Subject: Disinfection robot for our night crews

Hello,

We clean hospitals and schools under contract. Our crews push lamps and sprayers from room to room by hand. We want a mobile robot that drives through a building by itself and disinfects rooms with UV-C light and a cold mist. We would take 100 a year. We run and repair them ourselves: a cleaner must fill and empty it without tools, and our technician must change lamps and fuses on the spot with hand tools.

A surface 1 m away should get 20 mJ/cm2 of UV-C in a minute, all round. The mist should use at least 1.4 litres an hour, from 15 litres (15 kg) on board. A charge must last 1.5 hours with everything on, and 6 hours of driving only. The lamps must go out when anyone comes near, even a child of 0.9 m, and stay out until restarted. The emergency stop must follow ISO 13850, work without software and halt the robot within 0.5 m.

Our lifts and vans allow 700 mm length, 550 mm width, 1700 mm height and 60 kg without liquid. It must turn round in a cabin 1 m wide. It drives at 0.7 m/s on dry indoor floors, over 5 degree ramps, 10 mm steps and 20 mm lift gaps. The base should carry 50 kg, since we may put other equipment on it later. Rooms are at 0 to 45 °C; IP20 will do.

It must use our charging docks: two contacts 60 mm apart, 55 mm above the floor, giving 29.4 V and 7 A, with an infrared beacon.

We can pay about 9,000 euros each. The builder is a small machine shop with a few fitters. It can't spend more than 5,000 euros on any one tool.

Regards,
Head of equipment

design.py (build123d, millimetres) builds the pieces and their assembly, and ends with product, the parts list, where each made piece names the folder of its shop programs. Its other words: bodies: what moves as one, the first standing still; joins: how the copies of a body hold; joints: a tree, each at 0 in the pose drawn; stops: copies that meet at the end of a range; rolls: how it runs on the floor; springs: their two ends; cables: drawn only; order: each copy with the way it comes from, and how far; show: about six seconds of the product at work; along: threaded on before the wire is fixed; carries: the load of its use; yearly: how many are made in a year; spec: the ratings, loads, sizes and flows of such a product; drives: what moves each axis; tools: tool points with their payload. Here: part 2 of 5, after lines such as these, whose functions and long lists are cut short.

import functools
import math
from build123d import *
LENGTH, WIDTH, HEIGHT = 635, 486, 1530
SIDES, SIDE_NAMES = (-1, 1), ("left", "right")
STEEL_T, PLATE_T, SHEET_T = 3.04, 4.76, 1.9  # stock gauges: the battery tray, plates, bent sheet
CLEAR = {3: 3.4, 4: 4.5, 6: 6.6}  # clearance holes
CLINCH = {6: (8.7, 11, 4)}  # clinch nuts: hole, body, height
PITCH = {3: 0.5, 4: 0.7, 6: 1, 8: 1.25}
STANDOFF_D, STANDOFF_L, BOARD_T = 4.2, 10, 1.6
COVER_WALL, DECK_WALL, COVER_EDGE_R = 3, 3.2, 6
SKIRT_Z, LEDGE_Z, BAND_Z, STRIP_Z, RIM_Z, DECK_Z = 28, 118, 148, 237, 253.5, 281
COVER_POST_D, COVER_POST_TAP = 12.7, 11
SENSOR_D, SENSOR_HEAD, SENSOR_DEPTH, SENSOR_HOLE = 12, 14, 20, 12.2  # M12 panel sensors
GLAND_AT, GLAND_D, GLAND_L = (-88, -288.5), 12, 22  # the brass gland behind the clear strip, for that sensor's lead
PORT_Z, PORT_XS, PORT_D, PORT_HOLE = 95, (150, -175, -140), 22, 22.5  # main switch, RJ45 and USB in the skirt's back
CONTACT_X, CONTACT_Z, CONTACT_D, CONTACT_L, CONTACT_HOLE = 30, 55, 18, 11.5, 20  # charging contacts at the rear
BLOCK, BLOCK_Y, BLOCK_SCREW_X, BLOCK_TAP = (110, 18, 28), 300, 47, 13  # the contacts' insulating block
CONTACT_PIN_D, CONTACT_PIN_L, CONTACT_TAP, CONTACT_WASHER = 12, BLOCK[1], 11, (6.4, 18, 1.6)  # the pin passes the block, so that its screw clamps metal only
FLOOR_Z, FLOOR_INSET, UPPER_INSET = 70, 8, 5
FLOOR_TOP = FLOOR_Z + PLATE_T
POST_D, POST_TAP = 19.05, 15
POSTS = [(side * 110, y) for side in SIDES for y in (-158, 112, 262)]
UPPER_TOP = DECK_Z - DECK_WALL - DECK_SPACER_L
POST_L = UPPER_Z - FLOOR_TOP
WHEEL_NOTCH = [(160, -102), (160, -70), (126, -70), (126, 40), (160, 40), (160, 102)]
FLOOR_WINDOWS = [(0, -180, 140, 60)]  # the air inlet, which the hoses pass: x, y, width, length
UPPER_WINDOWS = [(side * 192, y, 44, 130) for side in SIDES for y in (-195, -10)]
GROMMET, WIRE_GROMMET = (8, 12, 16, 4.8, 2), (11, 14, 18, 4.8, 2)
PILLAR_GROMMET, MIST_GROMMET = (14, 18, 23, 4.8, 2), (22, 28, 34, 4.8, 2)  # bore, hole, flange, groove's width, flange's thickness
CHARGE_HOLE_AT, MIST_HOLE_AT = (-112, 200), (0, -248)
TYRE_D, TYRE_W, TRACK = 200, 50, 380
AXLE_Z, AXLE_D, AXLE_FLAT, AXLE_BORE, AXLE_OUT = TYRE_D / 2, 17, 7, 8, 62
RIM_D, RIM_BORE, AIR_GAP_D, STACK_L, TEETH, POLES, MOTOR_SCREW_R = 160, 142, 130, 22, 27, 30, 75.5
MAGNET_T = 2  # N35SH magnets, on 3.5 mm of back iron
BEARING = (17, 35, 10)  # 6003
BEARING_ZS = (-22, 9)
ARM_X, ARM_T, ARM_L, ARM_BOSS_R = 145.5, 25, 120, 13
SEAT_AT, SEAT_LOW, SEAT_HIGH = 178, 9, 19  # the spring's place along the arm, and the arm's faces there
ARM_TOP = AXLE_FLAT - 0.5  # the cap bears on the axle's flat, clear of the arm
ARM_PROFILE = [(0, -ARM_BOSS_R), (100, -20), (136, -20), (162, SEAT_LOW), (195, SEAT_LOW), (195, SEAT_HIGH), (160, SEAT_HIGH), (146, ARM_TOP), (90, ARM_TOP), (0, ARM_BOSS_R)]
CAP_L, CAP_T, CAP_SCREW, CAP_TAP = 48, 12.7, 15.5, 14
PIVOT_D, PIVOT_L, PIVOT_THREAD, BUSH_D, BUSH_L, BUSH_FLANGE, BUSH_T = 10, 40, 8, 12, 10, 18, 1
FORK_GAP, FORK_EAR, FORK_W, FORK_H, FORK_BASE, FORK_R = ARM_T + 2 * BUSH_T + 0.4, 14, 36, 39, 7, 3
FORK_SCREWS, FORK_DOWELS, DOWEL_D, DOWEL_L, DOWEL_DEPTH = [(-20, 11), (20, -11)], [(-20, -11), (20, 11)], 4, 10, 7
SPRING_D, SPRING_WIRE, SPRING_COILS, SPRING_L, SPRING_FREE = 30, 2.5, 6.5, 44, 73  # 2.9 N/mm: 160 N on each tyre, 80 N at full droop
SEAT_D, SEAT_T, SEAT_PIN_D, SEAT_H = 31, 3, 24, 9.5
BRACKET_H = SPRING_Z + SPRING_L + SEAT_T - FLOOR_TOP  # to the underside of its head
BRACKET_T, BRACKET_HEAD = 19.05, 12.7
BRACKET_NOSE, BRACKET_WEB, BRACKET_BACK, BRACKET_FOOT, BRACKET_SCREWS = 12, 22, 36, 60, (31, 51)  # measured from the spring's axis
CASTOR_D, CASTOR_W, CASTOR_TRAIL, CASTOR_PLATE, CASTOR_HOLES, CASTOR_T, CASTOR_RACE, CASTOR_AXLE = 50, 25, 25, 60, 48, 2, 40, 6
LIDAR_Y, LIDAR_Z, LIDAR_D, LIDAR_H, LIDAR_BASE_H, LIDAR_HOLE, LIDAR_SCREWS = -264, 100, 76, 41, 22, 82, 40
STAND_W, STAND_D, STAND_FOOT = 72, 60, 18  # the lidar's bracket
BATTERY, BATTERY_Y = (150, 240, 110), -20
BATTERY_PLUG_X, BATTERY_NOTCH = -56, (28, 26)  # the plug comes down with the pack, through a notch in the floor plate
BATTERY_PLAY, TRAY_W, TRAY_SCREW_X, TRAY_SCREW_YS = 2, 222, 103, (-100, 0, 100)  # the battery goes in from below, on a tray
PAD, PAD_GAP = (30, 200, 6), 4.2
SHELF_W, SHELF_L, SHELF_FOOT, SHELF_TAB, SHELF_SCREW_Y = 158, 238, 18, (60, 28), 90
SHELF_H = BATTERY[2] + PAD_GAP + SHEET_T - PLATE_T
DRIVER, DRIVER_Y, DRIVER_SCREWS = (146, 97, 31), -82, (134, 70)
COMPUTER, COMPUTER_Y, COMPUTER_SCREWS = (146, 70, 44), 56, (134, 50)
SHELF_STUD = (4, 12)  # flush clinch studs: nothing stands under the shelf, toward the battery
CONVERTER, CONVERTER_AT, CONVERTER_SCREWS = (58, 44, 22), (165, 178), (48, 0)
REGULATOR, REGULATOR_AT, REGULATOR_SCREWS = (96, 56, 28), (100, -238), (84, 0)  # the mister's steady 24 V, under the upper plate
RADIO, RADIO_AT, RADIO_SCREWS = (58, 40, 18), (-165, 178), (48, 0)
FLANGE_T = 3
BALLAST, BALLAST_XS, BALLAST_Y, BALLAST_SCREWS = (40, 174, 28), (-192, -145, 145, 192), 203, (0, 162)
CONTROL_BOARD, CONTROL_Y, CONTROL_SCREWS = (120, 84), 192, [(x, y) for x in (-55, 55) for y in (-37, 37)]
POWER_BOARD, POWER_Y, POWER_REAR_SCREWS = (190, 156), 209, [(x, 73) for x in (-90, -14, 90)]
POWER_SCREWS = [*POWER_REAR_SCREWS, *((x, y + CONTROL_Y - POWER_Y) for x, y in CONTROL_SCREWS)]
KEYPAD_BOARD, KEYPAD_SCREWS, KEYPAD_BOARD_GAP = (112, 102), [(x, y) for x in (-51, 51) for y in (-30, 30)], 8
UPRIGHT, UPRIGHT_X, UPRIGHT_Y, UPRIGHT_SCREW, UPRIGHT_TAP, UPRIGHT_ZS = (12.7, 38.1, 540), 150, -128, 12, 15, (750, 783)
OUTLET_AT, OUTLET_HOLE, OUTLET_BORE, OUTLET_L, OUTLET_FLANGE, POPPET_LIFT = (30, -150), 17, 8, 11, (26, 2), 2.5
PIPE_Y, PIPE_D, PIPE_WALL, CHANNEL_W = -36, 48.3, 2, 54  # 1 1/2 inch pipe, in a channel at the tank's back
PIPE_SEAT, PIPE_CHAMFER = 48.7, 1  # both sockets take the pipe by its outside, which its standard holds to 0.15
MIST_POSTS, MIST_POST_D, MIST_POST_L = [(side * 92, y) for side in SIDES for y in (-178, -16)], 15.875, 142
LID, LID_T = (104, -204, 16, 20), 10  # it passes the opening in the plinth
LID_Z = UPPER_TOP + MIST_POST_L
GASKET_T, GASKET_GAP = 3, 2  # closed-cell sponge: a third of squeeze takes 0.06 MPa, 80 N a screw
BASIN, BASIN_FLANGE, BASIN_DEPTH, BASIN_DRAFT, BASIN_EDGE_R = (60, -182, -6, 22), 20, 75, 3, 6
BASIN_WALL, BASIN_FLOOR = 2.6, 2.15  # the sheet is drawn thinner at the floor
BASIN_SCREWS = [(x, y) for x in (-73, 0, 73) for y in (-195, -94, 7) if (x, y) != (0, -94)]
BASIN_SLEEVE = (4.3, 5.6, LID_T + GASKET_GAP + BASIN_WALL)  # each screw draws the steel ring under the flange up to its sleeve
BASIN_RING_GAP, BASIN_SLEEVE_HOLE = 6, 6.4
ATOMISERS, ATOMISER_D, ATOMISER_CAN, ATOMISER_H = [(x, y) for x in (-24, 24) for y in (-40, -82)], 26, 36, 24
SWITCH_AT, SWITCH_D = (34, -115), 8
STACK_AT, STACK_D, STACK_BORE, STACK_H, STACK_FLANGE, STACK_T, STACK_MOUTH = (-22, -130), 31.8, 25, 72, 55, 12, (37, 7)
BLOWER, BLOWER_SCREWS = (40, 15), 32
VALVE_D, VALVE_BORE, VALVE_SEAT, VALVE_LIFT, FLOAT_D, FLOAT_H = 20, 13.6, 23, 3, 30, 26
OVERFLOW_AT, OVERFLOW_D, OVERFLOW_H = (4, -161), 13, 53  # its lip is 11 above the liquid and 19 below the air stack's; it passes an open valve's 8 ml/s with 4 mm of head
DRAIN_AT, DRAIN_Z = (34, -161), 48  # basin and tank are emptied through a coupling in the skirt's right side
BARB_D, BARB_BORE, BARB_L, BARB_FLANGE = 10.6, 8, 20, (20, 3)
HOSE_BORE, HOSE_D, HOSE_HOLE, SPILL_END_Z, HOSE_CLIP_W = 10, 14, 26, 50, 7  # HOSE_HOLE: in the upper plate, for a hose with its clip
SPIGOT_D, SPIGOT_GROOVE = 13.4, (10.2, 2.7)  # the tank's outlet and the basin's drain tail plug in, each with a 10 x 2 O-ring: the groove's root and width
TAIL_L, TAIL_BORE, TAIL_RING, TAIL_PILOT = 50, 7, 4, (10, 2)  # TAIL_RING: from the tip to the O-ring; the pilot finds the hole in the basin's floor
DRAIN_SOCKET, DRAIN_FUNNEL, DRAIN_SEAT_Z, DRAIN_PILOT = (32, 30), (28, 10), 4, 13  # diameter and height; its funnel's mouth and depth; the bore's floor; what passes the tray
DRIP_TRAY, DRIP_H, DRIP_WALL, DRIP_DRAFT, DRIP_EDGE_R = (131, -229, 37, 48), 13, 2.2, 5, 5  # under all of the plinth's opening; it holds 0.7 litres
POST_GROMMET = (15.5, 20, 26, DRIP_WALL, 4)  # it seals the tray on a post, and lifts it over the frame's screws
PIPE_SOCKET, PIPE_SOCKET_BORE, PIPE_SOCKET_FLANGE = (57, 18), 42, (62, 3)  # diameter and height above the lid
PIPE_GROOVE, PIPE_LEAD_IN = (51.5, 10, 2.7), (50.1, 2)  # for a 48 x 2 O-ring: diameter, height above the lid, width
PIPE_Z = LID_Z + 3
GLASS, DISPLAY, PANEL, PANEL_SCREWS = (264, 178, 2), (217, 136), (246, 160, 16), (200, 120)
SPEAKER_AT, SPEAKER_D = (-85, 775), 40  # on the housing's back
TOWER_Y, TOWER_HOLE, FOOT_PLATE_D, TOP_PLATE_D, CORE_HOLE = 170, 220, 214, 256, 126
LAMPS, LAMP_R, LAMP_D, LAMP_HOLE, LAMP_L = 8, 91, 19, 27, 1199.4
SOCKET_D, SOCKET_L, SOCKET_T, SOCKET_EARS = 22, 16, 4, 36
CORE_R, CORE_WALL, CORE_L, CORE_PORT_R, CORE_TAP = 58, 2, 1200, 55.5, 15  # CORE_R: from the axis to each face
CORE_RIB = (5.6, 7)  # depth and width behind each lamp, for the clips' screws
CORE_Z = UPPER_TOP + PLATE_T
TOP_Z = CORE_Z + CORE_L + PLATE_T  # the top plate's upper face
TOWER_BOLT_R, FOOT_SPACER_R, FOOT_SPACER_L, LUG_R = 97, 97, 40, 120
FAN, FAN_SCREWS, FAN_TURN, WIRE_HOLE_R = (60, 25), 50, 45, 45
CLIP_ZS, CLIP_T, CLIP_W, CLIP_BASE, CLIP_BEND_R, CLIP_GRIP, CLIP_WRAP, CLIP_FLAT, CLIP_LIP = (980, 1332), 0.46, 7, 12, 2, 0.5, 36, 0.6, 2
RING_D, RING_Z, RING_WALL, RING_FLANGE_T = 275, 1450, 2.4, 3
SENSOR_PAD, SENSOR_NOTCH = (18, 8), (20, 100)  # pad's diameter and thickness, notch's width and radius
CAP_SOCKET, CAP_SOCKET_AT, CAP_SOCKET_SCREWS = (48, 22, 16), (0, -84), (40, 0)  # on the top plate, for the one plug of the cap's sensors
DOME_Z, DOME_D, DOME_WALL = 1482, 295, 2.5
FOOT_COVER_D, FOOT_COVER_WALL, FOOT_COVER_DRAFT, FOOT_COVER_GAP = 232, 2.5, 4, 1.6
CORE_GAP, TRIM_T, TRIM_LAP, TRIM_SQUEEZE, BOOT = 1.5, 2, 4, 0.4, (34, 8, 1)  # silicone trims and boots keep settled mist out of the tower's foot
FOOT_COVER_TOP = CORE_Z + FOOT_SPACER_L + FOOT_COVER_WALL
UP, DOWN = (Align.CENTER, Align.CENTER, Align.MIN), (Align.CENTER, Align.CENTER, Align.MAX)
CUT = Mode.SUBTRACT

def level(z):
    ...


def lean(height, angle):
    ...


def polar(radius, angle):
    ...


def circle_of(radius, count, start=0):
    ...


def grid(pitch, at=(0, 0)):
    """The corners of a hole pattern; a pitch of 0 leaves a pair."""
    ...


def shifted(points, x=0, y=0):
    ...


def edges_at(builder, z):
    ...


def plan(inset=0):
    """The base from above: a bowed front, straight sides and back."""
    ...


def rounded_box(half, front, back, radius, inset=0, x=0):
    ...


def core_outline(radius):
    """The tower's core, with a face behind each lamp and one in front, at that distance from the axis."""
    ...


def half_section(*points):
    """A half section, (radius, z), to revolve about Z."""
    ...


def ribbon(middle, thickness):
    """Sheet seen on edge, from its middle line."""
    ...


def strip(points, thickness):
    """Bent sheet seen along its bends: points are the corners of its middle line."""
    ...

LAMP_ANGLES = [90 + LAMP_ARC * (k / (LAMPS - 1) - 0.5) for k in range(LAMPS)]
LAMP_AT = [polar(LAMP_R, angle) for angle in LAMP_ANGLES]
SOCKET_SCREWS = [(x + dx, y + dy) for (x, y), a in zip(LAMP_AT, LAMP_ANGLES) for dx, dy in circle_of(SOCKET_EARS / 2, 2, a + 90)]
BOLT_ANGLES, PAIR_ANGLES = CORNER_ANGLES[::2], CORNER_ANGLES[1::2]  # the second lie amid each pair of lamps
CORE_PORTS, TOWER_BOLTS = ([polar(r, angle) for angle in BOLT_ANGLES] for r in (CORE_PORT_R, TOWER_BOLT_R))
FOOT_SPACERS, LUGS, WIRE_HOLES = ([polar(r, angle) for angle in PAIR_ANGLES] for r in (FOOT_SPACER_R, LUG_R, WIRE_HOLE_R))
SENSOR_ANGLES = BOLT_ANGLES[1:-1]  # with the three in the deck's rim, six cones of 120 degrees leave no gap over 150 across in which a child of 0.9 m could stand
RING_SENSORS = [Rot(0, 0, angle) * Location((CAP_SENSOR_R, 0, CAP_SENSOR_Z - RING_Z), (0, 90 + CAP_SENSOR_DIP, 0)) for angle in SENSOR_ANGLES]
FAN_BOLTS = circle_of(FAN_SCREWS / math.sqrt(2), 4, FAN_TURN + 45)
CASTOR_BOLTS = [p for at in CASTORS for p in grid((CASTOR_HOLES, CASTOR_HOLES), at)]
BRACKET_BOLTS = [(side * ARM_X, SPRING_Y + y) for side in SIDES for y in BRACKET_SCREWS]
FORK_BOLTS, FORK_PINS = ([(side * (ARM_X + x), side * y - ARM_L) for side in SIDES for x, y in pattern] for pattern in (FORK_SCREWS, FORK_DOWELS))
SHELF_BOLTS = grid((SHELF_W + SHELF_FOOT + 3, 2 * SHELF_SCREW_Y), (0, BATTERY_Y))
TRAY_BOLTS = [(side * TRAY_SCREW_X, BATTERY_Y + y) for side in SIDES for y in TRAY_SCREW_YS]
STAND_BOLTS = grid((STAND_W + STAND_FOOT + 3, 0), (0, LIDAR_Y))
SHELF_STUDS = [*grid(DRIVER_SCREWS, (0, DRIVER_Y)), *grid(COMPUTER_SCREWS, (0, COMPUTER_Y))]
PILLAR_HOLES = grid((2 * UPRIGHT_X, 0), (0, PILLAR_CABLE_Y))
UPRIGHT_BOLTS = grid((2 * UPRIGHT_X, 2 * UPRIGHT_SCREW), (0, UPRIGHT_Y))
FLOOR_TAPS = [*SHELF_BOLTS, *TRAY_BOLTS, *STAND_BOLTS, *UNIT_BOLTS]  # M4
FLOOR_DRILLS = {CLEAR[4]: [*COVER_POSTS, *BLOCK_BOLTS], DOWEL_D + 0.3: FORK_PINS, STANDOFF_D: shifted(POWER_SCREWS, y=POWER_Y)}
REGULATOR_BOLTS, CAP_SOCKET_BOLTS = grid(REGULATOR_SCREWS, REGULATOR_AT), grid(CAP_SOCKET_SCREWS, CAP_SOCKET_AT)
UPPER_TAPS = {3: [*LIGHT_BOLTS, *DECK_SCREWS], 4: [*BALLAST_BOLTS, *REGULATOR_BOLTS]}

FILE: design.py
def make_cap_ring():
    """Its lower edge lies on z = 0; the dome is bonded round its flange, and its lugs are screwed to the top plate."""
    inner, outer, top = RING_D / 2 - RING_WALL, RING_D / 2, DOME_Z + RING_FLANGE_T - RING_Z
    flange, seat = DOME_D / 2 - DOME_WALL - 0.2, TOP_Z - RING_Z
    with BuildPart() as ring:
        revolve(half_section((inner, 0), (outer - 0.6, 0), (outer, 0.6), (outer, top - RING_FLANGE_T), (flange, top - RING_FLANGE_T), (flange - 0.35, top), (inner, top)), Axis.Z)
        with BuildSketch(level(seat)):
            with Locations(*[Location(at, angle) for at, angle in zip(LUGS, PAIR_ANGLES)]):
                Circle(6)
                Rectangle(inner + 1 - LUG_R, 12, align=(Align.MIN, Align.CENTER))
        extrude(amount=top - seat)
        with Locations(*[(x, y, seat) for x, y in LUGS]):
            Cylinder(2.5, 10, align=UP, mode=CUT)  # for M4 inserts
        with Locations(*RING_SENSORS):  # a tilted pad for each sensor and its nut
            Cylinder(SENSOR_PAD[0] / 2, SENSOR_PAD[1], align=DOWN)
            Cone(SENSOR_PAD[0] / 2 - 1, SENSOR_PAD[0] / 2 + 3, 3, align=UP, mode=CUT)
            Hole(SENSOR_HOLE / 2, 2 * SENSOR_PAD[1])
    return ring.part


@functools.cache
def foot_cover_body(wall=0):
    with BuildPart() as body:
        with BuildSketch():
            Circle(FOOT_COVER_D / 2 - wall)
        extrude(amount=FOOT_COVER_TOP - DECK_Z - FOOT_COVER_GAP - wall, taper=FOOT_COVER_DRAFT)
        fillet(body.edges().group_by(Axis.Z)[-1], COVER_EDGE_R - wall)
    return body.part


def core_opening(gap=CORE_GAP):
    with BuildSketch() as opening:
        add(core_outline(CORE_R + gap))
        fillet(opening.vertices(), 3 + gap)
    return opening.sketch


def make_foot_cover():
    with BuildPart() as cover:
        add(foot_cover_body())
        add(foot_cover_body(FOOT_COVER_WALL), mode=CUT)
        extrude(core_opening(), FOOT_SPACER_L, mode=CUT)
        with Locations(*LAMP_AT):
            Hole(LAMP_HOLE / 2)
        with Locations(*FOOT_SPACERS):
            Hole(2)
    return cover.part


def make_core_seal():
    """An edge trim round the cover's opening, whose lip presses on the core; the cover's top lies on z = 0."""
    with BuildPart() as seal:
        extrude(level(TRIM_T) * core_opening(CORE_GAP + TRIM_LAP), -FOOT_COVER_WALL - 2 * TRIM_T)
        extrude(core_opening(CORE_GAP + 2 * TRIM_LAP) - core_opening(), -FOOT_COVER_WALL, mode=CUT)
        extrude(core_opening(-TRIM_SQUEEZE), 2 * TRIM_LAP, both=True, mode=CUT)
    return seal.part


def make_rim_seal():
    """The same trim round the cover's rim, which lies on z = 0; it presses on the deck."""
    outer, inner, slant = FOOT_COVER_D / 2, FOOT_COVER_D / 2 - FOOT_COVER_WALL, lean(TRIM_LAP, FOOT_COVER_DRAFT)
    return turned((inner - TRIM_T, -TRIM_T), (outer + TRIM_T, -TRIM_T), (outer + TRIM_T - slant, TRIM_LAP), (outer - slant, TRIM_LAP), (outer, 0), (inner, 0),
                  (inner - slant, TRIM_LAP), (inner - TRIM_T - slant, TRIM_LAP))


def make_lamp_boot():
    """A thin cone that grips the tube and sheds drips outward; its skirt plugs the cover's hole."""
    (rim, height, wall), bore, plug = BOOT, LAMP_D / 2 - TRIM_SQUEEZE / 2, LAMP_HOLE / 2 + TRIM_SQUEEZE / 2
    return turned((plug - wall, -FOOT_COVER_WALL), (plug, -FOOT_COVER_WALL), (plug, 0), (rim / 2, 0), (rim / 2, wall), (plug, wall), (bore + wall, height - 2), (bore + wall, height), (bore, height),
                  (bore, height - 2.5), (plug - wall, wall / 2))


# ================================================================ frame
def drilled(points, diameter):
    """Round holes for a plate's sketch."""
    with BuildSketch() as holes:
        with Locations(*points):
            Circle(diameter / 2)
    return holes.sketch


def windows(rows):
    with BuildSketch() as holes:
        for x, y, width, length in rows:
            with Locations((x, y)):
                RectangleRounded(width, length, 10)
    return holes.sketch


def make_floor_plate():
    notch = [(WIDTH, WHEEL_NOTCH[0][1]), *WHEEL_NOTCH, (WIDTH, WHEEL_NOTCH[-1][1])]
    with BuildPart() as plate:
        with BuildSketch() as sketch:
            add(plan(FLOOR_INSET))
            for side in SIDES:
                Polygon(*[(side * x, y) for x, y in notch[::-side]], align=None, mode=CUT)
            fillet(sketch.vertices().filter_by(lambda v: abs(v.Y) < WHEEL_NOTCH[-1][1] + 1), 5)
            add(windows(FLOOR_WINDOWS), mode=CUT)
            add(drilled([*POSTS, *FORK_BOLTS, *BRACKET_BOLTS], CLEAR[6]), mode=CUT)
            add(drilled(CASTOR_BOLTS, CLINCH[6][0]), mode=CUT)
            with Locations((0, BATTERY_Y)):
                RectangleRounded(*(size + 2 * BATTERY_PLAY for size in BATTERY[:2]), 5, mode=CUT)
            with Locations((BATTERY_PLUG_X, BATTERY_Y + BATTERY[1] / 2)):
                RectangleRounded(BATTERY_NOTCH[0], 2 * BATTERY_NOTCH[1], 5, mode=CUT)
            for diameter, points in FLOOR_DRILLS.items():
                add(drilled(points, diameter), mode=CUT)
            add(drilled([CHARGE_HOLE_AT], GROMMET[1]), mode=CUT)
            add(drilled(FLOOR_TAPS, 4), mode=CUT)
        extrude(amount=PLATE_T)
    return plate.part


def make_battery_tray():
    with BuildPart() as tray:
        with BuildSketch():
            RectangleRounded(TRAY_W, BATTERY[1] + 2 * BATTERY_PLAY, 8)
            add(windows([(0, side * BATTERY[1] / 4.5, BATTERY[0] - 50, BATTERY[1] / 3) for side in SIDES]), mode=CUT)
            add(drilled(shifted(TRAY_BOLTS, y=-BATTERY_Y), CLEAR[4]), mode=CUT)
        extrude(amount=STEEL_T)
    return tray.part


def make_upper_plate():
    with BuildPart() as plate:
        with BuildSketch():
            add(plan(UPPER_INSET))
            add(windows(UPPER_WINDOWS), mode=CUT)
            add(drilled([*POSTS, *MIST_POSTS, *UPRIGHT_BOLTS, *shifted(FOOT_SPACERS, y=TOWER_Y)], CLEAR[6]), mode=CUT)
            add(drilled([(0, TOWER_Y)], CORE_HOLE), mode=CUT)
            add(drilled(shifted(LAMP_AT, y=TOWER_Y), SOCKET_D + 3), mode=CUT)
            add(drilled(shifted(TOWER_BOLTS, y=TOWER_Y), CLINCH[6][0]), mode=CUT)
            add(drilled([MIST_HOLE_AT], MIST_GROMMET[1]), mode=CUT)
            add(drilled(PILLAR_HOLES, PILLAR_GROMMET[1]), mode=CUT)
            add(drilled([OVERFLOW_AT, DRAIN_AT], HOSE_HOLE), mode=CUT)
            add(drilled([GLAND_AT], GLAND_D + 0.4), mode=CUT)
            for size, points in UPPER_TAPS.items():
                add(drilled(points, size), mode=CUT)
        extrude(amount=PLATE_T)
    return plate.part


def tapped_post(diameter, length, thread, depth):
    """A faced bar with a blind thread in each end."""
    core, drill_depth = thread / 2 - PITCH[thread] / 2, depth + 3 * PITCH[thread]
    with BuildPart() as post:
        Cylinder(diameter / 2, length, align=UP)
        chamfer(post.edges().filter_by(GeomType.CIRCLE), 0.5)
        with Locations(Location((0, 0, length)), Location((0, 0, 0), (180, 0, 0))):
            CounterBoreHole(core, thread / 2, depth, drill_depth)
    return post.part


def make_frame_post():
    return tapped_post(POST_D, POST_L, 6, POST_TAP)


COVER_POST_L = BAND_Z - COVER_WALL - FLOOR_TOP


def make_cover_post():
    return tapped_post(COVER_POST_D, COVER_POST_L, 4, COVER_POST_TAP)


def make_mist_post():
    return tapped_post(MIST_POST_D, MIST_POST_L, 6, POST_TAP)


def make_upright():
    with BuildPart() as bar:
        Box(*UPRIGHT, align=UP)
        with Locations(*[Location((0, side * UPRIGHT_SCREW, 0), (180, 0, 0)) for side in SIDES],
                       *[Location((0, UPRIGHT[1] / 2, z - UPPER_TOP), (-90, 0, 0)) for z in UPRIGHT_ZS]):
            CounterBoreHole(2.5, 3, UPRIGHT_TAP, UPRIGHT_TAP + 3)
    return bar.part


def hat(width, height, foot, length):
    """A top-hat of aluminium sheet, with its feet on z = 0."""
    x, z = width / 2 - SHEET_T / 2, height - SHEET_T / 2
    half = [(x, z), (x, SHEET_T / 2), (width / 2 + foot, SHEET_T / 2)]
    with BuildPart() as bent:
        extrude(Plane.XZ * strip([*((-a, b) for a, b in reversed(half)), *half], SHEET_T), length / 2, both=True)
    return bent.part


STAND_H = LIDAR_Z - FLOOR_TOP


def make_lidar_bracket():
    with BuildPart() as bracket:
        add(hat(STAND_W, STAND_H, STAND_FOOT, STAND_D))
        with Locations(*shifted(STAND_BOLTS, y=-LIDAR_Y)):
            Hole(CLEAR[4] / 2)
        with Locations(*grid((LIDAR_SCREWS, LIDAR_SCREWS))):
            Hole(CLEAR[3] / 2)
    return bracket.part


SHELF_TAB_Y = BATTERY[1] / 2 + BATTERY_PLAY + SHEET_T  # outside of the tabs that hold the battery fore and aft


def make_battery_shelf():
    """Presses the battery down on its tray, and carries the wheel driver and the computer."""
    y, z = SHELF_TAB_Y - SHEET_T / 2, SHELF_H - SHEET_T / 2
    with BuildPart() as shelf:
        add(hat(SHELF_W, SHELF_H, SHELF_FOOT, SHELF_L))
        extrude(Plane.YZ * strip([(-y, SHELF_H - SHELF_TAB[1]), (-y, z), (y, z), (y, SHELF_H - SHELF_TAB[1])], SHEET_T), SHELF_TAB[0] / 2, both=True)
        with Locations(*shifted(SHELF_BOLTS, y=-BATTERY_Y)):
            Hole(CLEAR[4] / 2)
        with Locations(*shifted(SHELF_STUDS, y=-BATTERY_Y)):
            Hole(SHELF_STUD[0] / 2)
    return shelf.part


def make_battery_pad():
    with BuildPart() as pad:
        with BuildSketch():
            RectangleRounded(*PAD[:2], 5)
        extrude(amount=PAD[2])
    return pad.part


CONTACT_UP = CONTACT_Z - FLOOR_Z + BLOCK[2] / 2  # the contacts' height above the middle of their block


def make_contact_block():
    """Lies on its back: the contacts go in from +Z, and +Y points at the floor plate."""
    with BuildPart() as block:
        with BuildSketch():
            RectangleRounded(BLOCK[0], BLOCK[2], 2)
        extrude(amount=BLOCK[1])
        with Locations(*[(side * CONTACT_X, CONTACT_UP, BLOCK[1]) for side in SIDES]):
            Hole(CONTACT_PIN_D / 2 + 0.1)
        with Locations(*[Location((side * BLOCK_SCREW_X, BLOCK[2] / 2, BLOCK[1] / 2), (-90, 0, 0)) for side in SIDES]):
            CounterBoreHole(1.65, 2, BLOCK_TAP, BLOCK_TAP + 3 * PITCH[4])
    return block.part


def make_charging_contact():
    r, pin = CONTACT_D / 2, CONTACT_PIN_D / 2
    with BuildPart() as contact:
        revolve(half_section((0, -CONTACT_PIN_L), (pin - 0.5, -CONTACT_PIN_L), (pin, 0.5 - CONTACT_PIN_L), (pin, 0), (r, 0), (r, CONTACT_L - 1), (r - 1, CONTACT_L), (0, CONTACT_L)), Axis.Z)
        with Locations(Location((0, 0, -CONTACT_PIN_L), (180, 0, 0))):
            CounterBoreHole(2.5, 3, CONTACT_TAP, CONTACT_TAP + 3)
    return contact.part


# ================================================================ suspension
def arm_outline():
    with BuildSketch() as outline:
        with BuildLine():
            Polyline(*ARM_PROFILE)
            ThreePointArc(ARM_PROFILE[-1], (-ARM_BOSS_R, 0), ARM_PROFILE[0])
        make_face()
        fillet(outline.vertices().filter_by(lambda v: 1 < v.X < SEAT_AT), 12)
        fillet(outline.vertices().group_by(Axis.X)[-1], 2)
        with Locations((ARM_L, 0)):  # the axle's seat, open upward
            Circle(AXLE_D / 2 + 0.05, mode=CUT)
            Rectangle(AXLE_D + 0.1, AXLE_D, align=(Align.CENTER, Align.MIN), mode=CUT)
        fillet(outline.vertices().filter_by(lambda v: abs(v.X - ARM_L) < AXLE_D and abs(v.Y - ARM_TOP) < 0.01), 0.8)
    return outline.sketch


def make_swing_arm():
    """Lies on its side, with the pivot on Z and +Y up."""
    with BuildPart() as arm:
        extrude(arm_outline(), ARM_T)
        Hole(BUSH_D / 2)
        chamfer(arm.edges().filter_by(GeomType.CIRCLE).filter_by(lambda e: abs(e.radius - BUSH_D / 2) < 0.01), 0.4)
        with Locations(*[Location((ARM_L + side * CAP_SCREW, ARM_TOP, ARM_T / 2), (-90, 0, 0)) for side in SIDES]):
            CounterBoreHole(2.5, 3, CAP_TAP, CAP_TAP + 3)
        with Locations(Location((SEAT_AT, SEAT_HIGH, ARM_T / 2), (-90, 0, 0))):
            Hole(CLEAR[6] / 2)
    return arm.part


def make_axle_cap():
    with BuildPart() as cap:
        with BuildSketch():
            RectangleRounded(ARM_T - 1, CAP_L, 3)
            add(drilled(grid((0, 2 * CAP_SCREW)), CLEAR[6]), mode=CUT)
        extrude(amount=CAP_T)
    return cap.part


FORK_IN, FORK_OUT, FORK_AXIS = -FORK_GAP / 2 - FORK_EAR, PIVOT_L - FORK_GAP / 2, AXLE_Z - FLOOR_TOP


def fork_outline():
    return rounded_box((FORK_OUT - FORK_IN) / 2, -FORK_W / 2, FORK_W / 2, FORK_R, x=(FORK_OUT + FORK_IN) / 2)


def make_pivot_fork():
    """The shoulder screw passes the outer ear (+X) and seats on the inner one."""
    with BuildPart() as fork:
        extrude(fork_outline(), FORK_H)
        with Locations((0, 0, FORK_BASE)):
            Box(FORK_GAP, FORK_W, FORK_H, align=UP, mode=CUT)
        with Locations(Location((FORK_OUT, 0, FORK_AXIS), (0, 90, 0))):
            Hole(PIVOT_THREAD / 2)
            CounterSinkHole(PIVOT_D / 2, PIVOT_D / 2 + 0.4, PIVOT_L - 1, 90)
        with Locations(*[Location((x, y, 0), (180, 0, 0)) for x, y in FORK_SCREWS]):
            CounterBoreHole(2.5, 3, POST_TAP, POST_TAP + 3)
        with Locations(*[Location((x, y, 0), (180, 0, 0)) for x, y in FORK_DOWELS]):
            Hole(DOWEL_D / 2 - 0.01, DOWEL_DEPTH + 1)
    return fork.part


def make_spring_bracket():
    """Lies on its side: the spring's axis is Y, and the foot is on y = 0."""
    top = BRACKET_H + BRACKET_HEAD
    with BuildPart() as bracket:
        with BuildSketch() as side:
            Polygon((-BRACKET_NOSE, BRACKET_H), (BRACKET_WEB, BRACKET_H), (BRACKET_WEB, 0), (BRACKET_FOOT, 0), (BRACKET_FOOT, POST_TAP + 10), (BRACKET_BACK, top), (-BRACKET_NOSE, top), align=None)
            fillet(side.vertices(), 4)
        extrude(amount=BRACKET_T)
        with Locations(*[Location((x, 0, BRACKET_T / 2), (90, 0, 0)) for x in BRACKET_SCREWS]):
            CounterBoreHole(2.5, 3, POST_TAP, POST_TAP + 3)
        with Locations(Location((0, top, BRACKET_T / 2), (-90, 0, 0))):
            Hole(3, BRACKET_HEAD)
    return bracket.part


def make_spring_seat():
    r, pin = SEAT_D / 2, SEAT_PIN_D / 2
    with BuildPart() as seat:
        revolve(half_section((3, 0), (r, 0), (r, SEAT_T), (pin, SEAT_T), (pin, SEAT_H - 1), (pin - 1, SEAT_H), (3, SEAT_H)), Axis.Z)
    return seat.part


def make_suspension_spring():
    with BuildPart() as spring:
        Cylinder(SPRING_D / 2, SPRING_L, align=UP)
        Hole(SPRING_D / 2 - SPRING_WIRE)
    return spring.part


# ================================================================ mist basin
@functools.cache
def basin_room(wall=0, floor=0):
    """The inside of the basin, hanging from z = 0; with a wall and a floor, its outside."""
    with BuildPart() as room:
        extrude(Rot(0, 180, 0) * rounded_box(*BASIN, -wall), BASIN_DEPTH + floor, taper=BASIN_DRAFT)
        fillet(edges_at(room, -BASIN_DEPTH - floor), BASIN_EDGE_R + wall)
        with Locations((0, (BASIN[1] + BASIN[2]) / 2, -wall)):
            Box(2 * (BASIN[0] + BASIN_FLANGE), BASIN[2] - BASIN[1] + 2 * BASIN_FLANGE, 10, align=UP)
        flange = room.faces().filter_by(Plane.XY).sort_by(Axis.Z)[1]
        fillet(flange.inner_wires()[0].edges(), 4 - wall)
    return room.part


BASIN_HOLES = [*((at, ATOMISER_D + 0.5) for at in ATOMISERS), (SWITCH_AT, SWITCH_D + 0.3), (STACK_AT, STACK_D + 0.7), (OVERFLOW_AT, OVERFLOW_D + 0.5), (DRAIN_AT, TAIL_PILOT[0] + 0.3)]

def make_basin():
    with BuildPart() as basin:
        add(basin_room(BASIN_WALL, BASIN_FLOOR))
        add(basin_room(), mode=CUT)
        for at, diameter in [*BASIN_HOLES, *((at, BASIN_SLEEVE_HOLE) for at in BASIN_SCREWS)]:
            with Locations(at):
                Hole(diameter / 2)
    return basin.part


def flange_ring(gap, hole):
    """The basin's flange from that gap round its room outward, with the screws' holes."""
    half, front, back, _ = BASIN
    with BuildSketch() as ring:
        add(rounded_box(half + BASIN_FLANGE - 1, front - BASIN_FLANGE + 1, back + BASIN_FLANGE - 1, 4))
        add(rounded_box(*BASIN, -gap), mode=CUT)
        add(drilled(BASIN_SCREWS, hole), mode=CUT)
    return ring.sketch


def make_basin_gasket():
    with BuildPart() as gasket:
        extrude(flange_ring(4, BASIN_SLEEVE[1]), GASKET_T)
    return gasket.part


def make_basin_ring():
    """Backs the flange all round, and holds the screws' threads."""
    with BuildPart() as ring:
        extrude(flange_ring(BASIN_RING_GAP, 4), STEEL_T)
    return ring.part


TAPPING_PILOT = 2.3


def make_basin_lid():
    with BuildPart() as lid:
        with BuildSketch():
            add(rounded_box(*LID))
            add(drilled(MIST_POSTS, CLEAR[6]), mode=CUT)
            add(drilled(BASIN_SCREWS, BASIN_SLEEVE_HOLE), mode=CUT)
            add(drilled([OUTLET_AT], VALVE_D + 0.4), mode=CUT)
            add(drilled([(0, PIPE_Y)], PIPE_SOCKET[0] + 0.4), mode=CUT)
        extrude(amount=LID_T)
    return lid.part


def make_air_stack():
    """Leads the blower's air up through the basin's floor, to above the liquid; z = 0 is the face that is welded under the floor."""
    r, bore, mouth, flange = STACK_D / 2, STACK_BORE / 2, STACK_MOUTH[0] / 2, STACK_FLANGE / 2
    with BuildPart() as stack:
        revolve(half_section((mouth, -STACK_T), (flange, -STACK_T), (flange, 0), (r, 0), (r, STACK_H - 1), (r - 1, STACK_H), (bore, STACK_H),
                             (bore, STACK_MOUTH[1] - STACK_T), (mouth, STACK_MOUTH[1] - STACK_T)), Axis.Z)
        with Locations(*[(x, y, -STACK_T) for x, y in grid((BLOWER_SCREWS, BLOWER_SCREWS))]):
            Hole(TAPPING_PILOT / 2, STACK_T)
    return stack.part


def barb_profile():
    """A weld flange under z = 0 and the hose's barb below it, from the tip upward."""
    r, flange, tip = BARB_D / 2, BARB_FLANGE[0] / 2, -BARB_FLANGE[1] - BARB_L
    return [(BARB_BORE / 2, tip), (r - 0.6, tip), (r, tip + 4), (r, -BARB_FLANGE[1]), (flange, -BARB_FLANGE[1]), (flange, 0)]


def make_overflow_pipe():
    """Stands in the basin, and leads what a leaking valve lets in down to the drip tray."""
    with BuildPart() as pipe:
        revolve(half_section(*barb_profile(), (OVERFLOW_D / 2, 0), (OVERFLOW_D / 2, OVERFLOW_H), (BARB_BORE / 2, OVERFLOW_H)), Axis.Z)
    return pipe.part


def make_drain_tail():
    """Welded under the basin at z = 0; it plugs into the drain socket as the mister is lowered."""
    r, bore, (flange, thickness), (root, width), ring = SPIGOT_D / 2, TAIL_BORE / 2, BARB_FLANGE, SPIGOT_GROOVE, TAIL_RING - TAIL_L
    with BuildPart() as tail:
        revolve(half_section((bore, 0), (flange / 2, 0), (flange / 2, -thickness), (r, -thickness), (r, ring + width / 2), (root / 2, ring + width / 2), (root / 2, ring - width / 2), (r, ring - width / 2),
                             (r, 1 - TAIL_L), (r - 1, -TAIL_L), (bore, -TAIL_L)), Axis.Z)
        Cylinder(TAIL_PILOT[0] / 2, TAIL_PILOT[1], align=UP)
        Hole(bore)
    return tail.part


def drain_socket_stem():
    """The hose's barb and the pilot that passes the tray, from the tip upward; z = 0 is the face that is welded on the tray's floor."""
    return [*barb_profile()[:4], (DRAIN_PILOT / 2, -BARB_FLANGE[1]), (DRAIN_PILOT / 2, 0)]


def make_drain_socket():
    """Its funnel finds the basin's drain tail."""
    (outside, top), (mouth, lead), seat = DRAIN_SOCKET, DRAIN_FUNNEL, VALVE_BORE / 2
    with BuildPart() as socket:
        revolve(half_section(*drain_socket_stem(), (outside / 2, 0), (outside / 2, top), (mouth / 2, top), (seat, top - lead), (seat, DRAIN_SEAT_Z), (BARB_BORE / 2, DRAIN_SEAT_Z)), Axis.Z)
    return socket.part


@functools.cache
def drip_tray_body(wall=0):
    """The tray as a solid, with its underside on z = 0; with a wall, the room in it."""
    with BuildPart() as body:
        extrude(Location((0, 0, DRIP_H), (0, 180, 0)) * rounded_box(*DRIP_TRAY, wall), DRIP_H - wall, taper=DRIP_DRAFT)
        fillet(edges_at(body, wall), DRIP_EDGE_R - wall)
    return body.part


DRIP_HOLES = [*((at, POST_GROMMET[1]) for at in MIST_POSTS), (DRAIN_AT, DRAIN_PILOT + 0.5), (OVERFLOW_AT, BARB_BORE)]


def make_drip_tray():
    """Takes spills, condensate and the basin's overflow, and leads them through a hose to under the robot."""
    with BuildPart() as tray:
        add(drip_tray_body())
        add(drip_tray_body(DRIP_WALL), mode=CUT)
        for at, diameter in DRIP_HOLES:
            with Locations(at):
                Hole(diameter / 2)
    return tray.part


def make_pipe_socket():
    """z = 0 is the face that is welded on the lid; the mist pipe is pushed in through its O-ring."""
    (outside, top), (flange, rim), (mouth, lead), floor = PIPE_SOCKET, PIPE_SOCKET_FLANGE, PIPE_LEAD_IN, PIPE_Z - LID_Z - LID_T
    r, bore, seat = outside / 2, PIPE_SOCKET_BORE / 2, PIPE_SEAT / 2
    with BuildPart() as socket:
        revolve(half_section((bore, -LID_T), (r, -LID_T), (r, 0), (flange / 2, 0), (flange / 2, rim), (r, rim), (r, top), (mouth / 2, top), (seat, top - lead), (seat, floor), (bore, floor)), Axis.Z)
        with Locations((0, 0, PIPE_GROOVE[1])):
            Cylinder(PIPE_GROOVE[0] / 2, PIPE_GROOVE[2], align=UP, mode=CUT)
    return socket.part


# ================================================================ lamp tower
def core_section():
    """Nine polished faces, with a rib behind each lamp and five open screw ports."""
    with BuildSketch() as profile:
        add(core_outline(CORE_R))
        fillet(profile.vertices(), 3)
        add(core_outline(CORE_R - CORE_WALL), mode=CUT)
        with Locations(*[Location(polar(CORE_R - 1, angle), angle) for angle in LAMP_ANGLES]):
            Rectangle(CORE_RIB[0] - 1, CORE_RIB[1], align=(Align.MAX, Align.CENTER))
        with Locations(*[Location(at, angle) for at, angle in zip(CORE_PORTS, BOLT_ANGLES)]):
            Circle(5)
            Rectangle(4.4, 7, align=(Align.MIN, Align.CENTER))
            Circle(2.5, mode=CUT)
            Rectangle(6, 2, align=(Align.MAX, Align.CENTER), mode=CUT)
    return profile.sketch


CLIP_PLACES = [Rot(0, 0, angle) * Pos(CORE_R, 0, z - CORE_Z) for z in CLIP_ZS for angle in LAMP_ANGLES]


def make_tower_core():
    with BuildPart() as core:
        extrude(core_section(), CORE_L)
        with Locations(*[(x, y, z) for x, y in CORE_PORTS for z in (0, CORE_L)]):
            Cylinder(3, 2 * CORE_TAP, mode=CUT)
        with Locations(*[at * Rot(0, 90, 0) for at in CLIP_PLACES]):
            Hole(1.5, CORE_RIB[0] + 1)
    return core.part


def make_foot_plate():
    with BuildPart() as plate:
        with BuildSketch():
            Circle(FOOT_PLATE_D / 2)
            Circle(CORE_PORT_R - 11, mode=CUT)
            add(drilled([*CORE_PORTS, *TOWER_BOLTS], CLEAR[6]), mode=CUT)
            add(drilled(LAMP_AT, SOCKET_D + 0.6), mode=CUT)
            add(drilled([*SOCKET_SCREWS, *FOOT_SPACERS], 3), mode=CUT)
        extrude(amount=PLATE_T)
    return plate.part


def make_top_plate():
    with BuildPart() as plate:
        with BuildSketch() as sketch:
            Circle(TOP_PLATE_D / 2)
            for angle in LAMP_ANGLES:  # a lamp leaves sideways through its notch
                SlotCenterPoint(polar(TOP_PLATE_D / 2, angle), polar(LAMP_R, angle), LAMP_HOLE, mode=CUT)
            for angle in SENSOR_ANGLES:
                SlotCenterPoint(polar(TOP_PLATE_D / 2, angle), polar(SENSOR_NOTCH[1] + SENSOR_NOTCH[0] / 2, angle), SENSOR_NOTCH[0], mode=CUT)
            fillet(sketch.vertices().filter_by(lambda v: math.hypot(v.X, v.Y) > TOP_PLATE_D / 2 - 0.1), 3)
            Circle(FAN[0] / 2 - 2, mode=CUT)
            add(drilled(CORE_PORTS, CLEAR[6]), mode=CUT)
            add(drilled(LUGS, CLEAR[4]), mode=CUT)
            add(drilled(WIRE_HOLES, WIRE_GROMMET[1]), mode=CUT)
            add(drilled([*SOCKET_SCREWS, *FAN_BOLTS], 3), mode=CUT)
            add(drilled(CAP_SOCKET_BOLTS, 4), mode=CUT)
        extrude(amount=PLATE_T)
    return plate.part


def clip_run():
    """Half a clip along its middle line, from the screw outward: straights (length, 0) and bends (radius, degrees, + to the left)."""
    small, jaw = CLIP_BEND_R + CLIP_T / 2, LAMP_D / 2 - CLIP_GRIP + CLIP_T / 2
    leg_y = CLIP_BASE / 2
    splay = 45
    for _ in range(20):  # the jaw's arc is centred on the lamp
        splay = math.degrees(math.acos((leg_y + small + CLIP_FLAT * math.sin(math.radians(splay))) / (small + jaw)))
    leg = LAMP_R - CORE_R - CLIP_T / 2 - small - (small + jaw) * math.sin(math.radians(splay)) - CLIP_FLAT * math.cos(math.radians(splay))
    return [(leg_y - small, 0), (small, -90), (leg, 0), (small, splay), (CLIP_FLAT, 0), (jaw, -splay - CLIP_WRAP), (CLIP_FLAT, 0), (small, CLIP_WRAP + 25), (CLIP_LIP, 0)]


def make_lamp_clip():
    """Its base lies on the core at x = 0, and its jaws close on the lamp."""
    with BuildLine() as middle:
        point, way = Vector(CLIP_T / 2, 0), Vector(0, 1)
        for size, angle in clip_run():
            edge = JernArc(point, way, size, angle) if angle else Line(point, point + way * size)
            point, way = edge @ 1, edge % 1
        mirror(about=Plane.XZ)
    with BuildPart() as clip:
        extrude(ribbon(middle.wire(), CLIP_T), CLIP_W / 2, both=True)
        with Locations(Rot(0, 90, 0)):
            Hole(1.6, 2)
    return clip.part


# ================================================================ circuit boards
def bare_board(size, screws):
    with BuildPart() as board:
        with BuildSketch():
            RectangleRounded(*size, 3)
            add(drilled(screws, 3.2), mode=CUT)
        extrude(amount=BOARD_T)
    return board.part


def make_power_board():
    return bare_board(POWER_BOARD, POWER_SCREWS)


def make_control_board():
    return bare_board(CONTROL_BOARD, CONTROL_SCREWS)


def make_keypad_board():
    return bare_board(KEYPAD_BOARD, KEYPAD_SCREWS)


# ================================================================ hub motor: about its axle, +Z outboard, the axle's flat toward -X
def turned(*points):
    with BuildPart() as piece:
        revolve(half_section(*points), Axis.Z)
    return piece.part


def tube(bore, outside, z0, z1):
    return turned((bore / 2, z0), (outside / 2, z0), (outside / 2, z1), (bore / 2, z1))


RIM_FACE = 4 - TYRE_W / 2  # where the side cover meets the rim
MOTOR_SCREWS = circle_of(MOTOR_SCREW_R, 6)


def make_tyre():
    with BuildPart() as tyre:
        add(tube(RIM_D, TYRE_D, -TYRE_W / 2, TYRE_W / 2))
        fillet(tyre.edges().filter_by(GeomType.CIRCLE).group_by(SortBy.RADIUS)[-1], 9)
        for z in (-9, 9):
            add(tube(TYRE_D - 5, TYRE_D + 2, z - 1.5, z + 1.5), mode=CUT)
    return tyre.part


def make_motor_rim():
    seat, low, high = BEARING[1] / 2, BEARING_ZS[1], BEARING_ZS[1] + BEARING[2]
    with BuildPart() as rim:
        add(turned((RIM_BORE / 2, RIM_FACE), (RIM_D / 2, RIM_FACE), (RIM_D / 2, 24), (66, 24), (62, 22.5), (26, 22.5), (22, 25), (0, 25), (0, high + 2), (seat - 2, high + 2), (seat - 2, high),
                   (seat, high), (seat, low), (seat + 5, low), (seat + 6, 19), (RIM_BORE / 2, 19)))
        with Locations(*[(x, y, RIM_FACE) for x, y in MOTOR_SCREWS]):
            Hole(2, 11)
    return rim.part


def make_motor_cover():
    seat, low, high, face = BEARING[1] / 2, BEARING_ZS[0], BEARING_ZS[0] + BEARING[2], -TYRE_W / 2
    with BuildPart() as cover:
        add(turned((AXLE_D / 2 + 1, face), (26, face), (28, face + 1.5), (RIM_D / 2 - 0.3, face + 1.5), (RIM_D / 2 - 0.3, RIM_FACE), (RIM_BORE / 2 - 0.05, RIM_FACE), (RIM_BORE / 2 - 0.05, RIM_FACE + 2),
                   (66, RIM_FACE + 2), (66, RIM_FACE + 0.5), (34, RIM_FACE + 0.5), (34, -15), (seat + 5, -15), (seat + 5, high), (seat, high), (seat, low), (seat - 2, low), (seat - 2, low - 1), (AXLE_D / 2 + 1, low - 1)))
        with Locations(*MOTOR_SCREWS):
            Hole(CLEAR[4] / 2, TYRE_W)
    return cover.part


def make_motor_magnets():
    with BuildPart() as magnets:
        with BuildSketch():
            Circle(RIM_BORE / 2)
            Circle(AIR_GAP_D / 2 + 0.5, mode=CUT)
            with PolarLocations(AIR_GAP_D / 2 + 0.5, POLES):  # the gaps between the magnets
                Rectangle(2 * MAGNET_T, 1.5, mode=CUT)
        extrude(amount=STACK_L / 2, both=True)
    return magnets.part


@functools.cache
def make_motor_stator():
    with BuildPart() as stator:
        with BuildSketch():
            Circle(AIR_GAP_D / 2)
            Circle(AIR_GAP_D / 2 - 2.5, mode=CUT)
            with PolarLocations(AIR_GAP_D / 2 - 1, TEETH, 180 / TEETH):
                Rectangle(6, 2.5, mode=CUT)
            with PolarLocations(55, TEETH):
                Rectangle(17, 6)
            Circle(48)
            Circle(42, mode=CUT)
        extrude(amount=STACK_L / 2, both=True)
        add(tube(22, 85, -1.5, 1.5))
        add(tube(22, 32, -4, 6))
    return stator.part


def make_motor_winding():
    with BuildPart() as winding:
        add(tube(98, AIR_GAP_D - 7, -STACK_L / 2 - 5, STACK_L / 2 + 5))
        with PolarLocations(55, TEETH):
            Box(17, 6, STACK_L, mode=CUT)
        with Locations((0, 0, -STACK_L / 2 - 5), (0, 0, STACK_L / 2 + 5)):
            with PolarLocations(55, TEETH, 180 / TEETH):
                Box(17, 1.5, 8, mode=CUT)
    return winding.part


def make_motor_axle():
    r, low, high = AXLE_D / 2, BEARING_ZS[0] + BEARING[2], BEARING_ZS[1]
    with BuildPart() as axle:
        add(turned((AXLE_BORE / 2, -AXLE_OUT), (r - 0.5, -AXLE_OUT), (r, 0.5 - AXLE_OUT), (r, low), (11, low), (11, high), (r, high), (r, high + BEARING[2]), (0, high + BEARING[2]), (0, -4), (AXLE_BORE / 2, -4)))
        with Locations((-AXLE_FLAT, 0, ARM_X - TRACK / 2)):  # the flat that the cap clamps
            Box(5, AXLE_D, ARM_T - 0.4, align=(Align.MAX, Align.CENTER, Align.CENTER), mode=CUT)
        with Locations(Location((11, 0, -8), (0, 90, 0))):  # the lead comes out beside the stator
            Hole(3, 11)
    return axle.part


def make_motor_encoder():
    """A ring board with the Hall sensors and the head that reads a magnet track on the side cover."""
    with BuildPart() as board:
        add(tube(54, 94, -STACK_L / 2 - BOARD_T, -STACK_L / 2))
        with Locations(*[(x, y, -STACK_L / 2 - BOARD_T) for x, y in circle_of(31, 3)]):
            Box(5, 5, 1.4, align=DOWN)
    return board.part


def make_bearing_inner_ring():
    return tube(BEARING[0], 22.8, 0, BEARING[2])


def make_bearing_outer_ring():
    return tube(22.9, BEARING[1], 0, BEARING[2])


# ================================================================ castor: the plate's top at z = 0, the wheel trailing at +Y
CASTOR_CROWN, CASTOR_AXLE_Z, CASTOR_HUB = -CASTOR_T - 8, CASTOR_D / 2 - FLOOR_Z, CASTOR_W + 2
CASTOR_AXLE_AT = Location((0, CASTOR_TRAIL, CASTOR_AXLE_Z), (0, 90, 0))


def make_castor_plate():
    with BuildPart() as plate:
        with BuildSketch():
            RectangleRounded(CASTOR_PLATE, CASTOR_PLATE, 5)
            add(drilled(grid((CASTOR_HOLES, CASTOR_HOLES)), CLEAR[6]), mode=CUT)
        extrude(amount=-CASTOR_T)
        under = CASTOR_CROWN - CASTOR_T - 0.2
        add(turned((0, -CASTOR_T), (15, -CASTOR_T), (18.5, -5.8), (4, -5.8), (4, under), (6, under), (4, under - 2), (0, under - 2)))  # upper ball race and king pin
    return plate.part


def make_castor_fork():
    with BuildPart() as fork:
        with BuildSketch(Plane.XZ):
            with Locations((0, CASTOR_CROWN - FLOOR_Z)):
                RectangleRounded(CASTOR_HUB + 2 * CASTOR_T, 2 * FLOOR_Z, 2.5 * CASTOR_T)
                RectangleRounded(CASTOR_HUB, 2 * FLOOR_Z - 2 * CASTOR_T, 1.5 * CASTOR_T, mode=CUT)
        extrude(amount=CASTOR_D, both=True)
        with BuildSketch(Plane.YZ):
            back = CASTOR_TRAIL + 8
            Polygon((-CASTOR_RACE / 2, CASTOR_CROWN), (-CASTOR_RACE / 2, CASTOR_CROWN - 8), (CASTOR_TRAIL - 5, CASTOR_AXLE_Z - 8), (back, CASTOR_AXLE_Z - 8), (back, CASTOR_AXLE_Z), (CASTOR_RACE / 2, CASTOR_CROWN), align=None)
        extrude(amount=CASTOR_D, both=True, mode=Mode.INTERSECT)
        with Locations((0, 0, CASTOR_CROWN)):  # lower ball race
            Cone(CASTOR_RACE / 2, 18.5, 4, align=UP)
            Hole(4.1, 10)
        with Locations(CASTOR_AXLE_AT):
            Cylinder(CASTOR_AXLE / 2, CASTOR_HUB + 2 * CASTOR_T)
        for side in SIDES:  # the axle's riveted heads
            with Locations(CASTOR_AXLE_AT * Pos(0, 0, side * (CASTOR_HUB / 2 + CASTOR_T + 1))):
                Cylinder(5, 2)
    return fork.part


def make_castor_wheel():
    with BuildPart() as wheel:
        Cylinder(CASTOR_D / 2, CASTOR_W)
        fillet(wheel.edges().filter_by(GeomType.CIRCLE), 4)
        with Locations((0, 0, -CASTOR_W / 2), (0, 0, CASTOR_W / 2)):
            Cylinder(17, 8, mode=CUT)
        Cylinder(7.5, CASTOR_HUB - 0.4)
        Hole(CASTOR_AXLE / 2 + 0.1)
    return wheel.part


# ================================================================ bought electrics
def make_lidar_base():
    with BuildPart() as base:
        add(turned((0, 0), (LIDAR_D / 2 - 1, 0), (LIDAR_D / 2, 1), (LIDAR_D / 2, LIDAR_BASE_H), (6, LIDAR_BASE_H), (6, LIDAR_BASE_H + 8), (10, LIDAR_BASE_H + 8), (10, LIDAR_BASE_H + 11), (0, LIDAR_BASE_H + 11)))
        with Locations(*grid((LIDAR_SCREWS, LIDAR_SCREWS))):
            Hole(1.5, 6)
    return base.part


def make_lidar_head():
    z, r = LIDAR_BASE_H, LIDAR_D / 2 - 2
    with BuildPart() as head:
        add(turned((6.05, z + 0.2), (r, z + 0.2), (r, LIDAR_H - 2), (r - 2, LIDAR_H), (0, LIDAR_H), (0, z + 11.2), (10.2, z + 11.2), (10.2, z + 7.8), (6.05, z + 7.8)))
        with Locations(*[Location((side * 12, -r, z + 9), (90, 0, 0)) for side in SIDES]):  # laser and receiver
            Hole(5, 6)
    return head.part


def unit_case(size, screws, fins=0):
    """A cased unit on a base plate with screw holes in its ears."""
    along_x = screws[0] > screws[1]
    width, length = (screws[0] - 12, size[1]) if along_x else (size[0], screws[1] - 12)
    with BuildPart() as unit:
        with BuildSketch():
            RectangleRounded(*size[:2], 2)
            add(drilled(grid(screws), CLEAR[4]), mode=CUT)
        extrude(amount=FLANGE_T)
        with BuildSketch():
            RectangleRounded(width, length, 2)
        extrude(amount=size[2])
        if fins:
            with Locations((0, 0, size[2])):
                with GridLocations(width / (fins + 1), 0, fins, 1):
                    Box(width / (fins + 1) / 2, length - 16, 8, mode=CUT)
    return unit.part


def with_sockets(unit, places, size):
    """The unit with a keyed socket sunk in at each place."""
    with BuildPart() as plugged:
        add(unit)
        with Locations(*places):
            Box(*size, align=DOWN, mode=CUT)
    return plugged.part


def facing(point, way):
    return Location(Plane(point, z_dir=way))


SOCKET_DEPTH = 3
DRIVER_SIDE = DRIVER_SCREWS[0] / 2 - 6
DRIVER_SOCKETS = {"left": ((-DRIVER_SIDE, -12, 16), (-1, 0, 0)), "right": ((DRIVER_SIDE, -12, 16), (1, 0, 0)), "supply": ((-DRIVER_SIDE, 18, 16), (-1, 0, 0)),
                  **{name: ((x, DRIVER[1] / 2, 16), (0, 1, 0)) for name, x in (("left phases", -40), ("can", 2), ("enable", 21), ("right phases", 40))}}
COMPUTER_SOCKETS = {name: ((20 * k - 50, COMPUTER[1] / 2, 14), (0, 1, 0)) for k, name in enumerate(("screen", "network", "usb", "control", "lidar", "supply"))}
CONVERTER_SOCKETS = {name: ((x, y, CONVERTER[2]), (0, 0, 1)) for name, x, y in (("in", -9, 0), ("computer", 8, 12), ("screen", 8, -12))}
REGULATOR_SOCKETS = {name: ((x, 0, REGULATOR[2]), (0, 0, 1)) for name, x in (("in", -16), ("out", 16))}
CAP_SOCKETS = {name: ((0, side * CAP_SOCKET[1] / 2, CAP_SOCKET[2] / 2 + 1), (0, side, 0)) for name, side in (("cap", -1), ("core", 1))}
RADIO_SOCKETS = {"control": ((0, -10, RADIO[2]), (0, 0, 1))}
BATTERY_SOCKETS = {"supply": ((BATTERY_PLUG_X, BATTERY[1] / 2, 50), (0, 1, 0))}
BALLAST_SOCKETS = {name: ((0, y, BALLAST[2]), (0, 0, 1)) for name, y in (("supply", 52), ("low a", -44), ("high a", -20), ("high b", 4), ("low b", 28))}
PANEL_SOCKETS = {name: ((x, y, -GLASS[2] - PANEL[2]), (0, 0, -1)) for name, x, y in (("supply", 40, -20), ("network", -50, -20), ("speaker", -70, 20))}


def sockets_of(table):
    return [facing(*row) for row in table.values()]


def make_wheel_driver():
    return with_sockets(unit_case(DRIVER, DRIVER_SCREWS, 9), sockets_of(DRIVER_SOCKETS), (14, 14, SOCKET_DEPTH))


def make_computer():
    return with_sockets(unit_case(COMPUTER, COMPUTER_SCREWS), sockets_of(COMPUTER_SOCKETS), (14, 12, SOCKET_DEPTH))


def make_converter():
    return with_sockets(unit_case(CONVERTER, CONVERTER_SCREWS), sockets_of(CONVERTER_SOCKETS), (9, 9, SOCKET_DEPTH))


def make_mister_regulator():
    return with_sockets(unit_case(REGULATOR, REGULATOR_SCREWS), sockets_of(REGULATOR_SOCKETS), (12, 9, SOCKET_DEPTH))


def make_cap_socket():
    return with_sockets(unit_case(CAP_SOCKET, CAP_SOCKET_SCREWS), sockets_of(CAP_SOCKETS), (9, 20, SOCKET_DEPTH))


def make_radio_receiver():
    with BuildPart() as radio:
        add(with_sockets(unit_case(RADIO, RADIO_SCREWS), sockets_of(RADIO_SOCKETS), (10, 8, SOCKET_DEPTH)))
        with Locations((0, 10, RADIO[2])):  # aerial
            Cylinder(4, 50, align=UP)
    return radio.part


def make_ballast():
    return with_sockets(unit_case(BALLAST, BALLAST_SCREWS), sockets_of(BALLAST_SOCKETS), (12, 9, SOCKET_DEPTH))


def make_battery():
    with BuildPart() as pack:
        Box(*BATTERY, align=UP)
        fillet(pack.edges(), 5)
    return with_sockets(pack.part, sockets_of(BATTERY_SOCKETS), (16, 16, SOCKET_DEPTH))


def make_screen():
    with BuildPart() as screen:
        with BuildSketch():
            RectangleRounded(*GLASS[:2], 3)
        extrude(amount=-GLASS[2])
        with BuildSketch():
            RectangleRounded(*PANEL[:2], 3)
        extrude(amount=-GLASS[2] - PANEL[2])
        with BuildSketch():  # the display and the camera
            Rectangle(*DISPLAY)
            with Locations((0, (DISPLAY[1] + GLASS[1]) / 4)):
                Circle(2)
        extrude(amount=-0.3, mode=CUT)
        with Locations(*[(x, y, -GLASS[2] - PANEL[2]) for x, y in grid(PANEL_SCREWS)]):
            Hole(2, 7)
    return with_sockets(screen.part, sockets_of(PANEL_SOCKETS), (14, 12, SOCKET_DEPTH))


def make_speaker():
    r = SPEAKER_D / 2
    return turned((0, -5), (r - 4, -0.5), (r - 3, 0), (r, 0), (r, -3), (11, -10), (11, -18), (0, -18))


def panel_device(thread, depth, head, height, face):
    """A round device for a panel's hole: its rim bears on z = 0, and face is the recess in its front."""
    with BuildPart() as device:
        add(turned((0, -depth), (thread / 2, -depth), (thread / 2, 0), (head / 2, 0), (head / 2 - height / 2, height), (0, height)))
        with Locations((0, 0, height)):
            Box(*face, align=DOWN, mode=CUT)
    return device.part


PORT_DEPTH = 28


def make_main_switch():
    r = PORT_D / 2
    return turned((0, -PORT_DEPTH), (r, -PORT_DEPTH), (r, 0), (r + 1.5, 0), (r + 0.5, 2), (8.5, 2), (8.5, 1), (8, 1), (8, 2), (0, 2))


def make_network_port():
    return panel_device(PORT_D, PORT_DEPTH, 27, 2, (12, 10, 14))  # RJ45


def make_usb_port():
    return panel_device(PORT_D, PORT_DEPTH, 27, 2, (12.5, 5.1, 10))  # USB A


def make_panel_sensor():
    """Its bezel bears on z = 0, and its domed lens looks along +Z."""
    r = SENSOR_HEAD / 2
    with BuildPart() as sensor:
        add(turned((0, -SENSOR_DEPTH), (SENSOR_D / 2, -SENSOR_DEPTH), (SENSOR_D / 2, 0), (r, 0), (r - 0.7, 1.2), (0, 1.2)))
        with Locations((0, 0, -3)):
            Sphere(SENSOR_D / 2 - 0.2)
    return sensor.part


def make_cable_gland():
    """Its hexagon bears on z = 0, and its thread points to -Z."""
    with BuildPart() as gland:
        add(turned((0, -10), (GLAND_D / 2, -10), (GLAND_D / 2, GLAND_L - 4), (4, GLAND_L), (0, GLAND_L)))
        for z, height in ((0, 3), (8, 10)):
            with BuildSketch(level(z)):
                RegularPolygon(7, 6, major_radius=False)
            extrude(amount=height)
        Hole(2)
    return gland.part


STOP_D, STOP_COLLAR, STOP_HEAD, STOP_RISE, STOP_TRAVEL, STOP_NUT, STOP_THREAD_L, STOP_DEPTH, STOP_BLOCK = 22, (29.5, 11), (40, 19), 39, 5, (29, 6, 2), 13, 47, (10, 38)


def make_stop_button_body():
    with BuildPart() as body:
        Cylinder(STOP_COLLAR[0] / 2, STOP_COLLAR[1], align=UP)
        fillet(body.edges().group_by(Axis.Z)[-1], 1.2)
        Cylinder(STOP_D / 2, STOP_THREAD_L, align=DOWN)
        with Locations((0, 0, STOP_COLLAR[1])):
            Cylinder(0.41 * STOP_D + 0.15, 2 * STOP_TRAVEL + 2, mode=CUT)  # the head's stem slides here
    return body.part
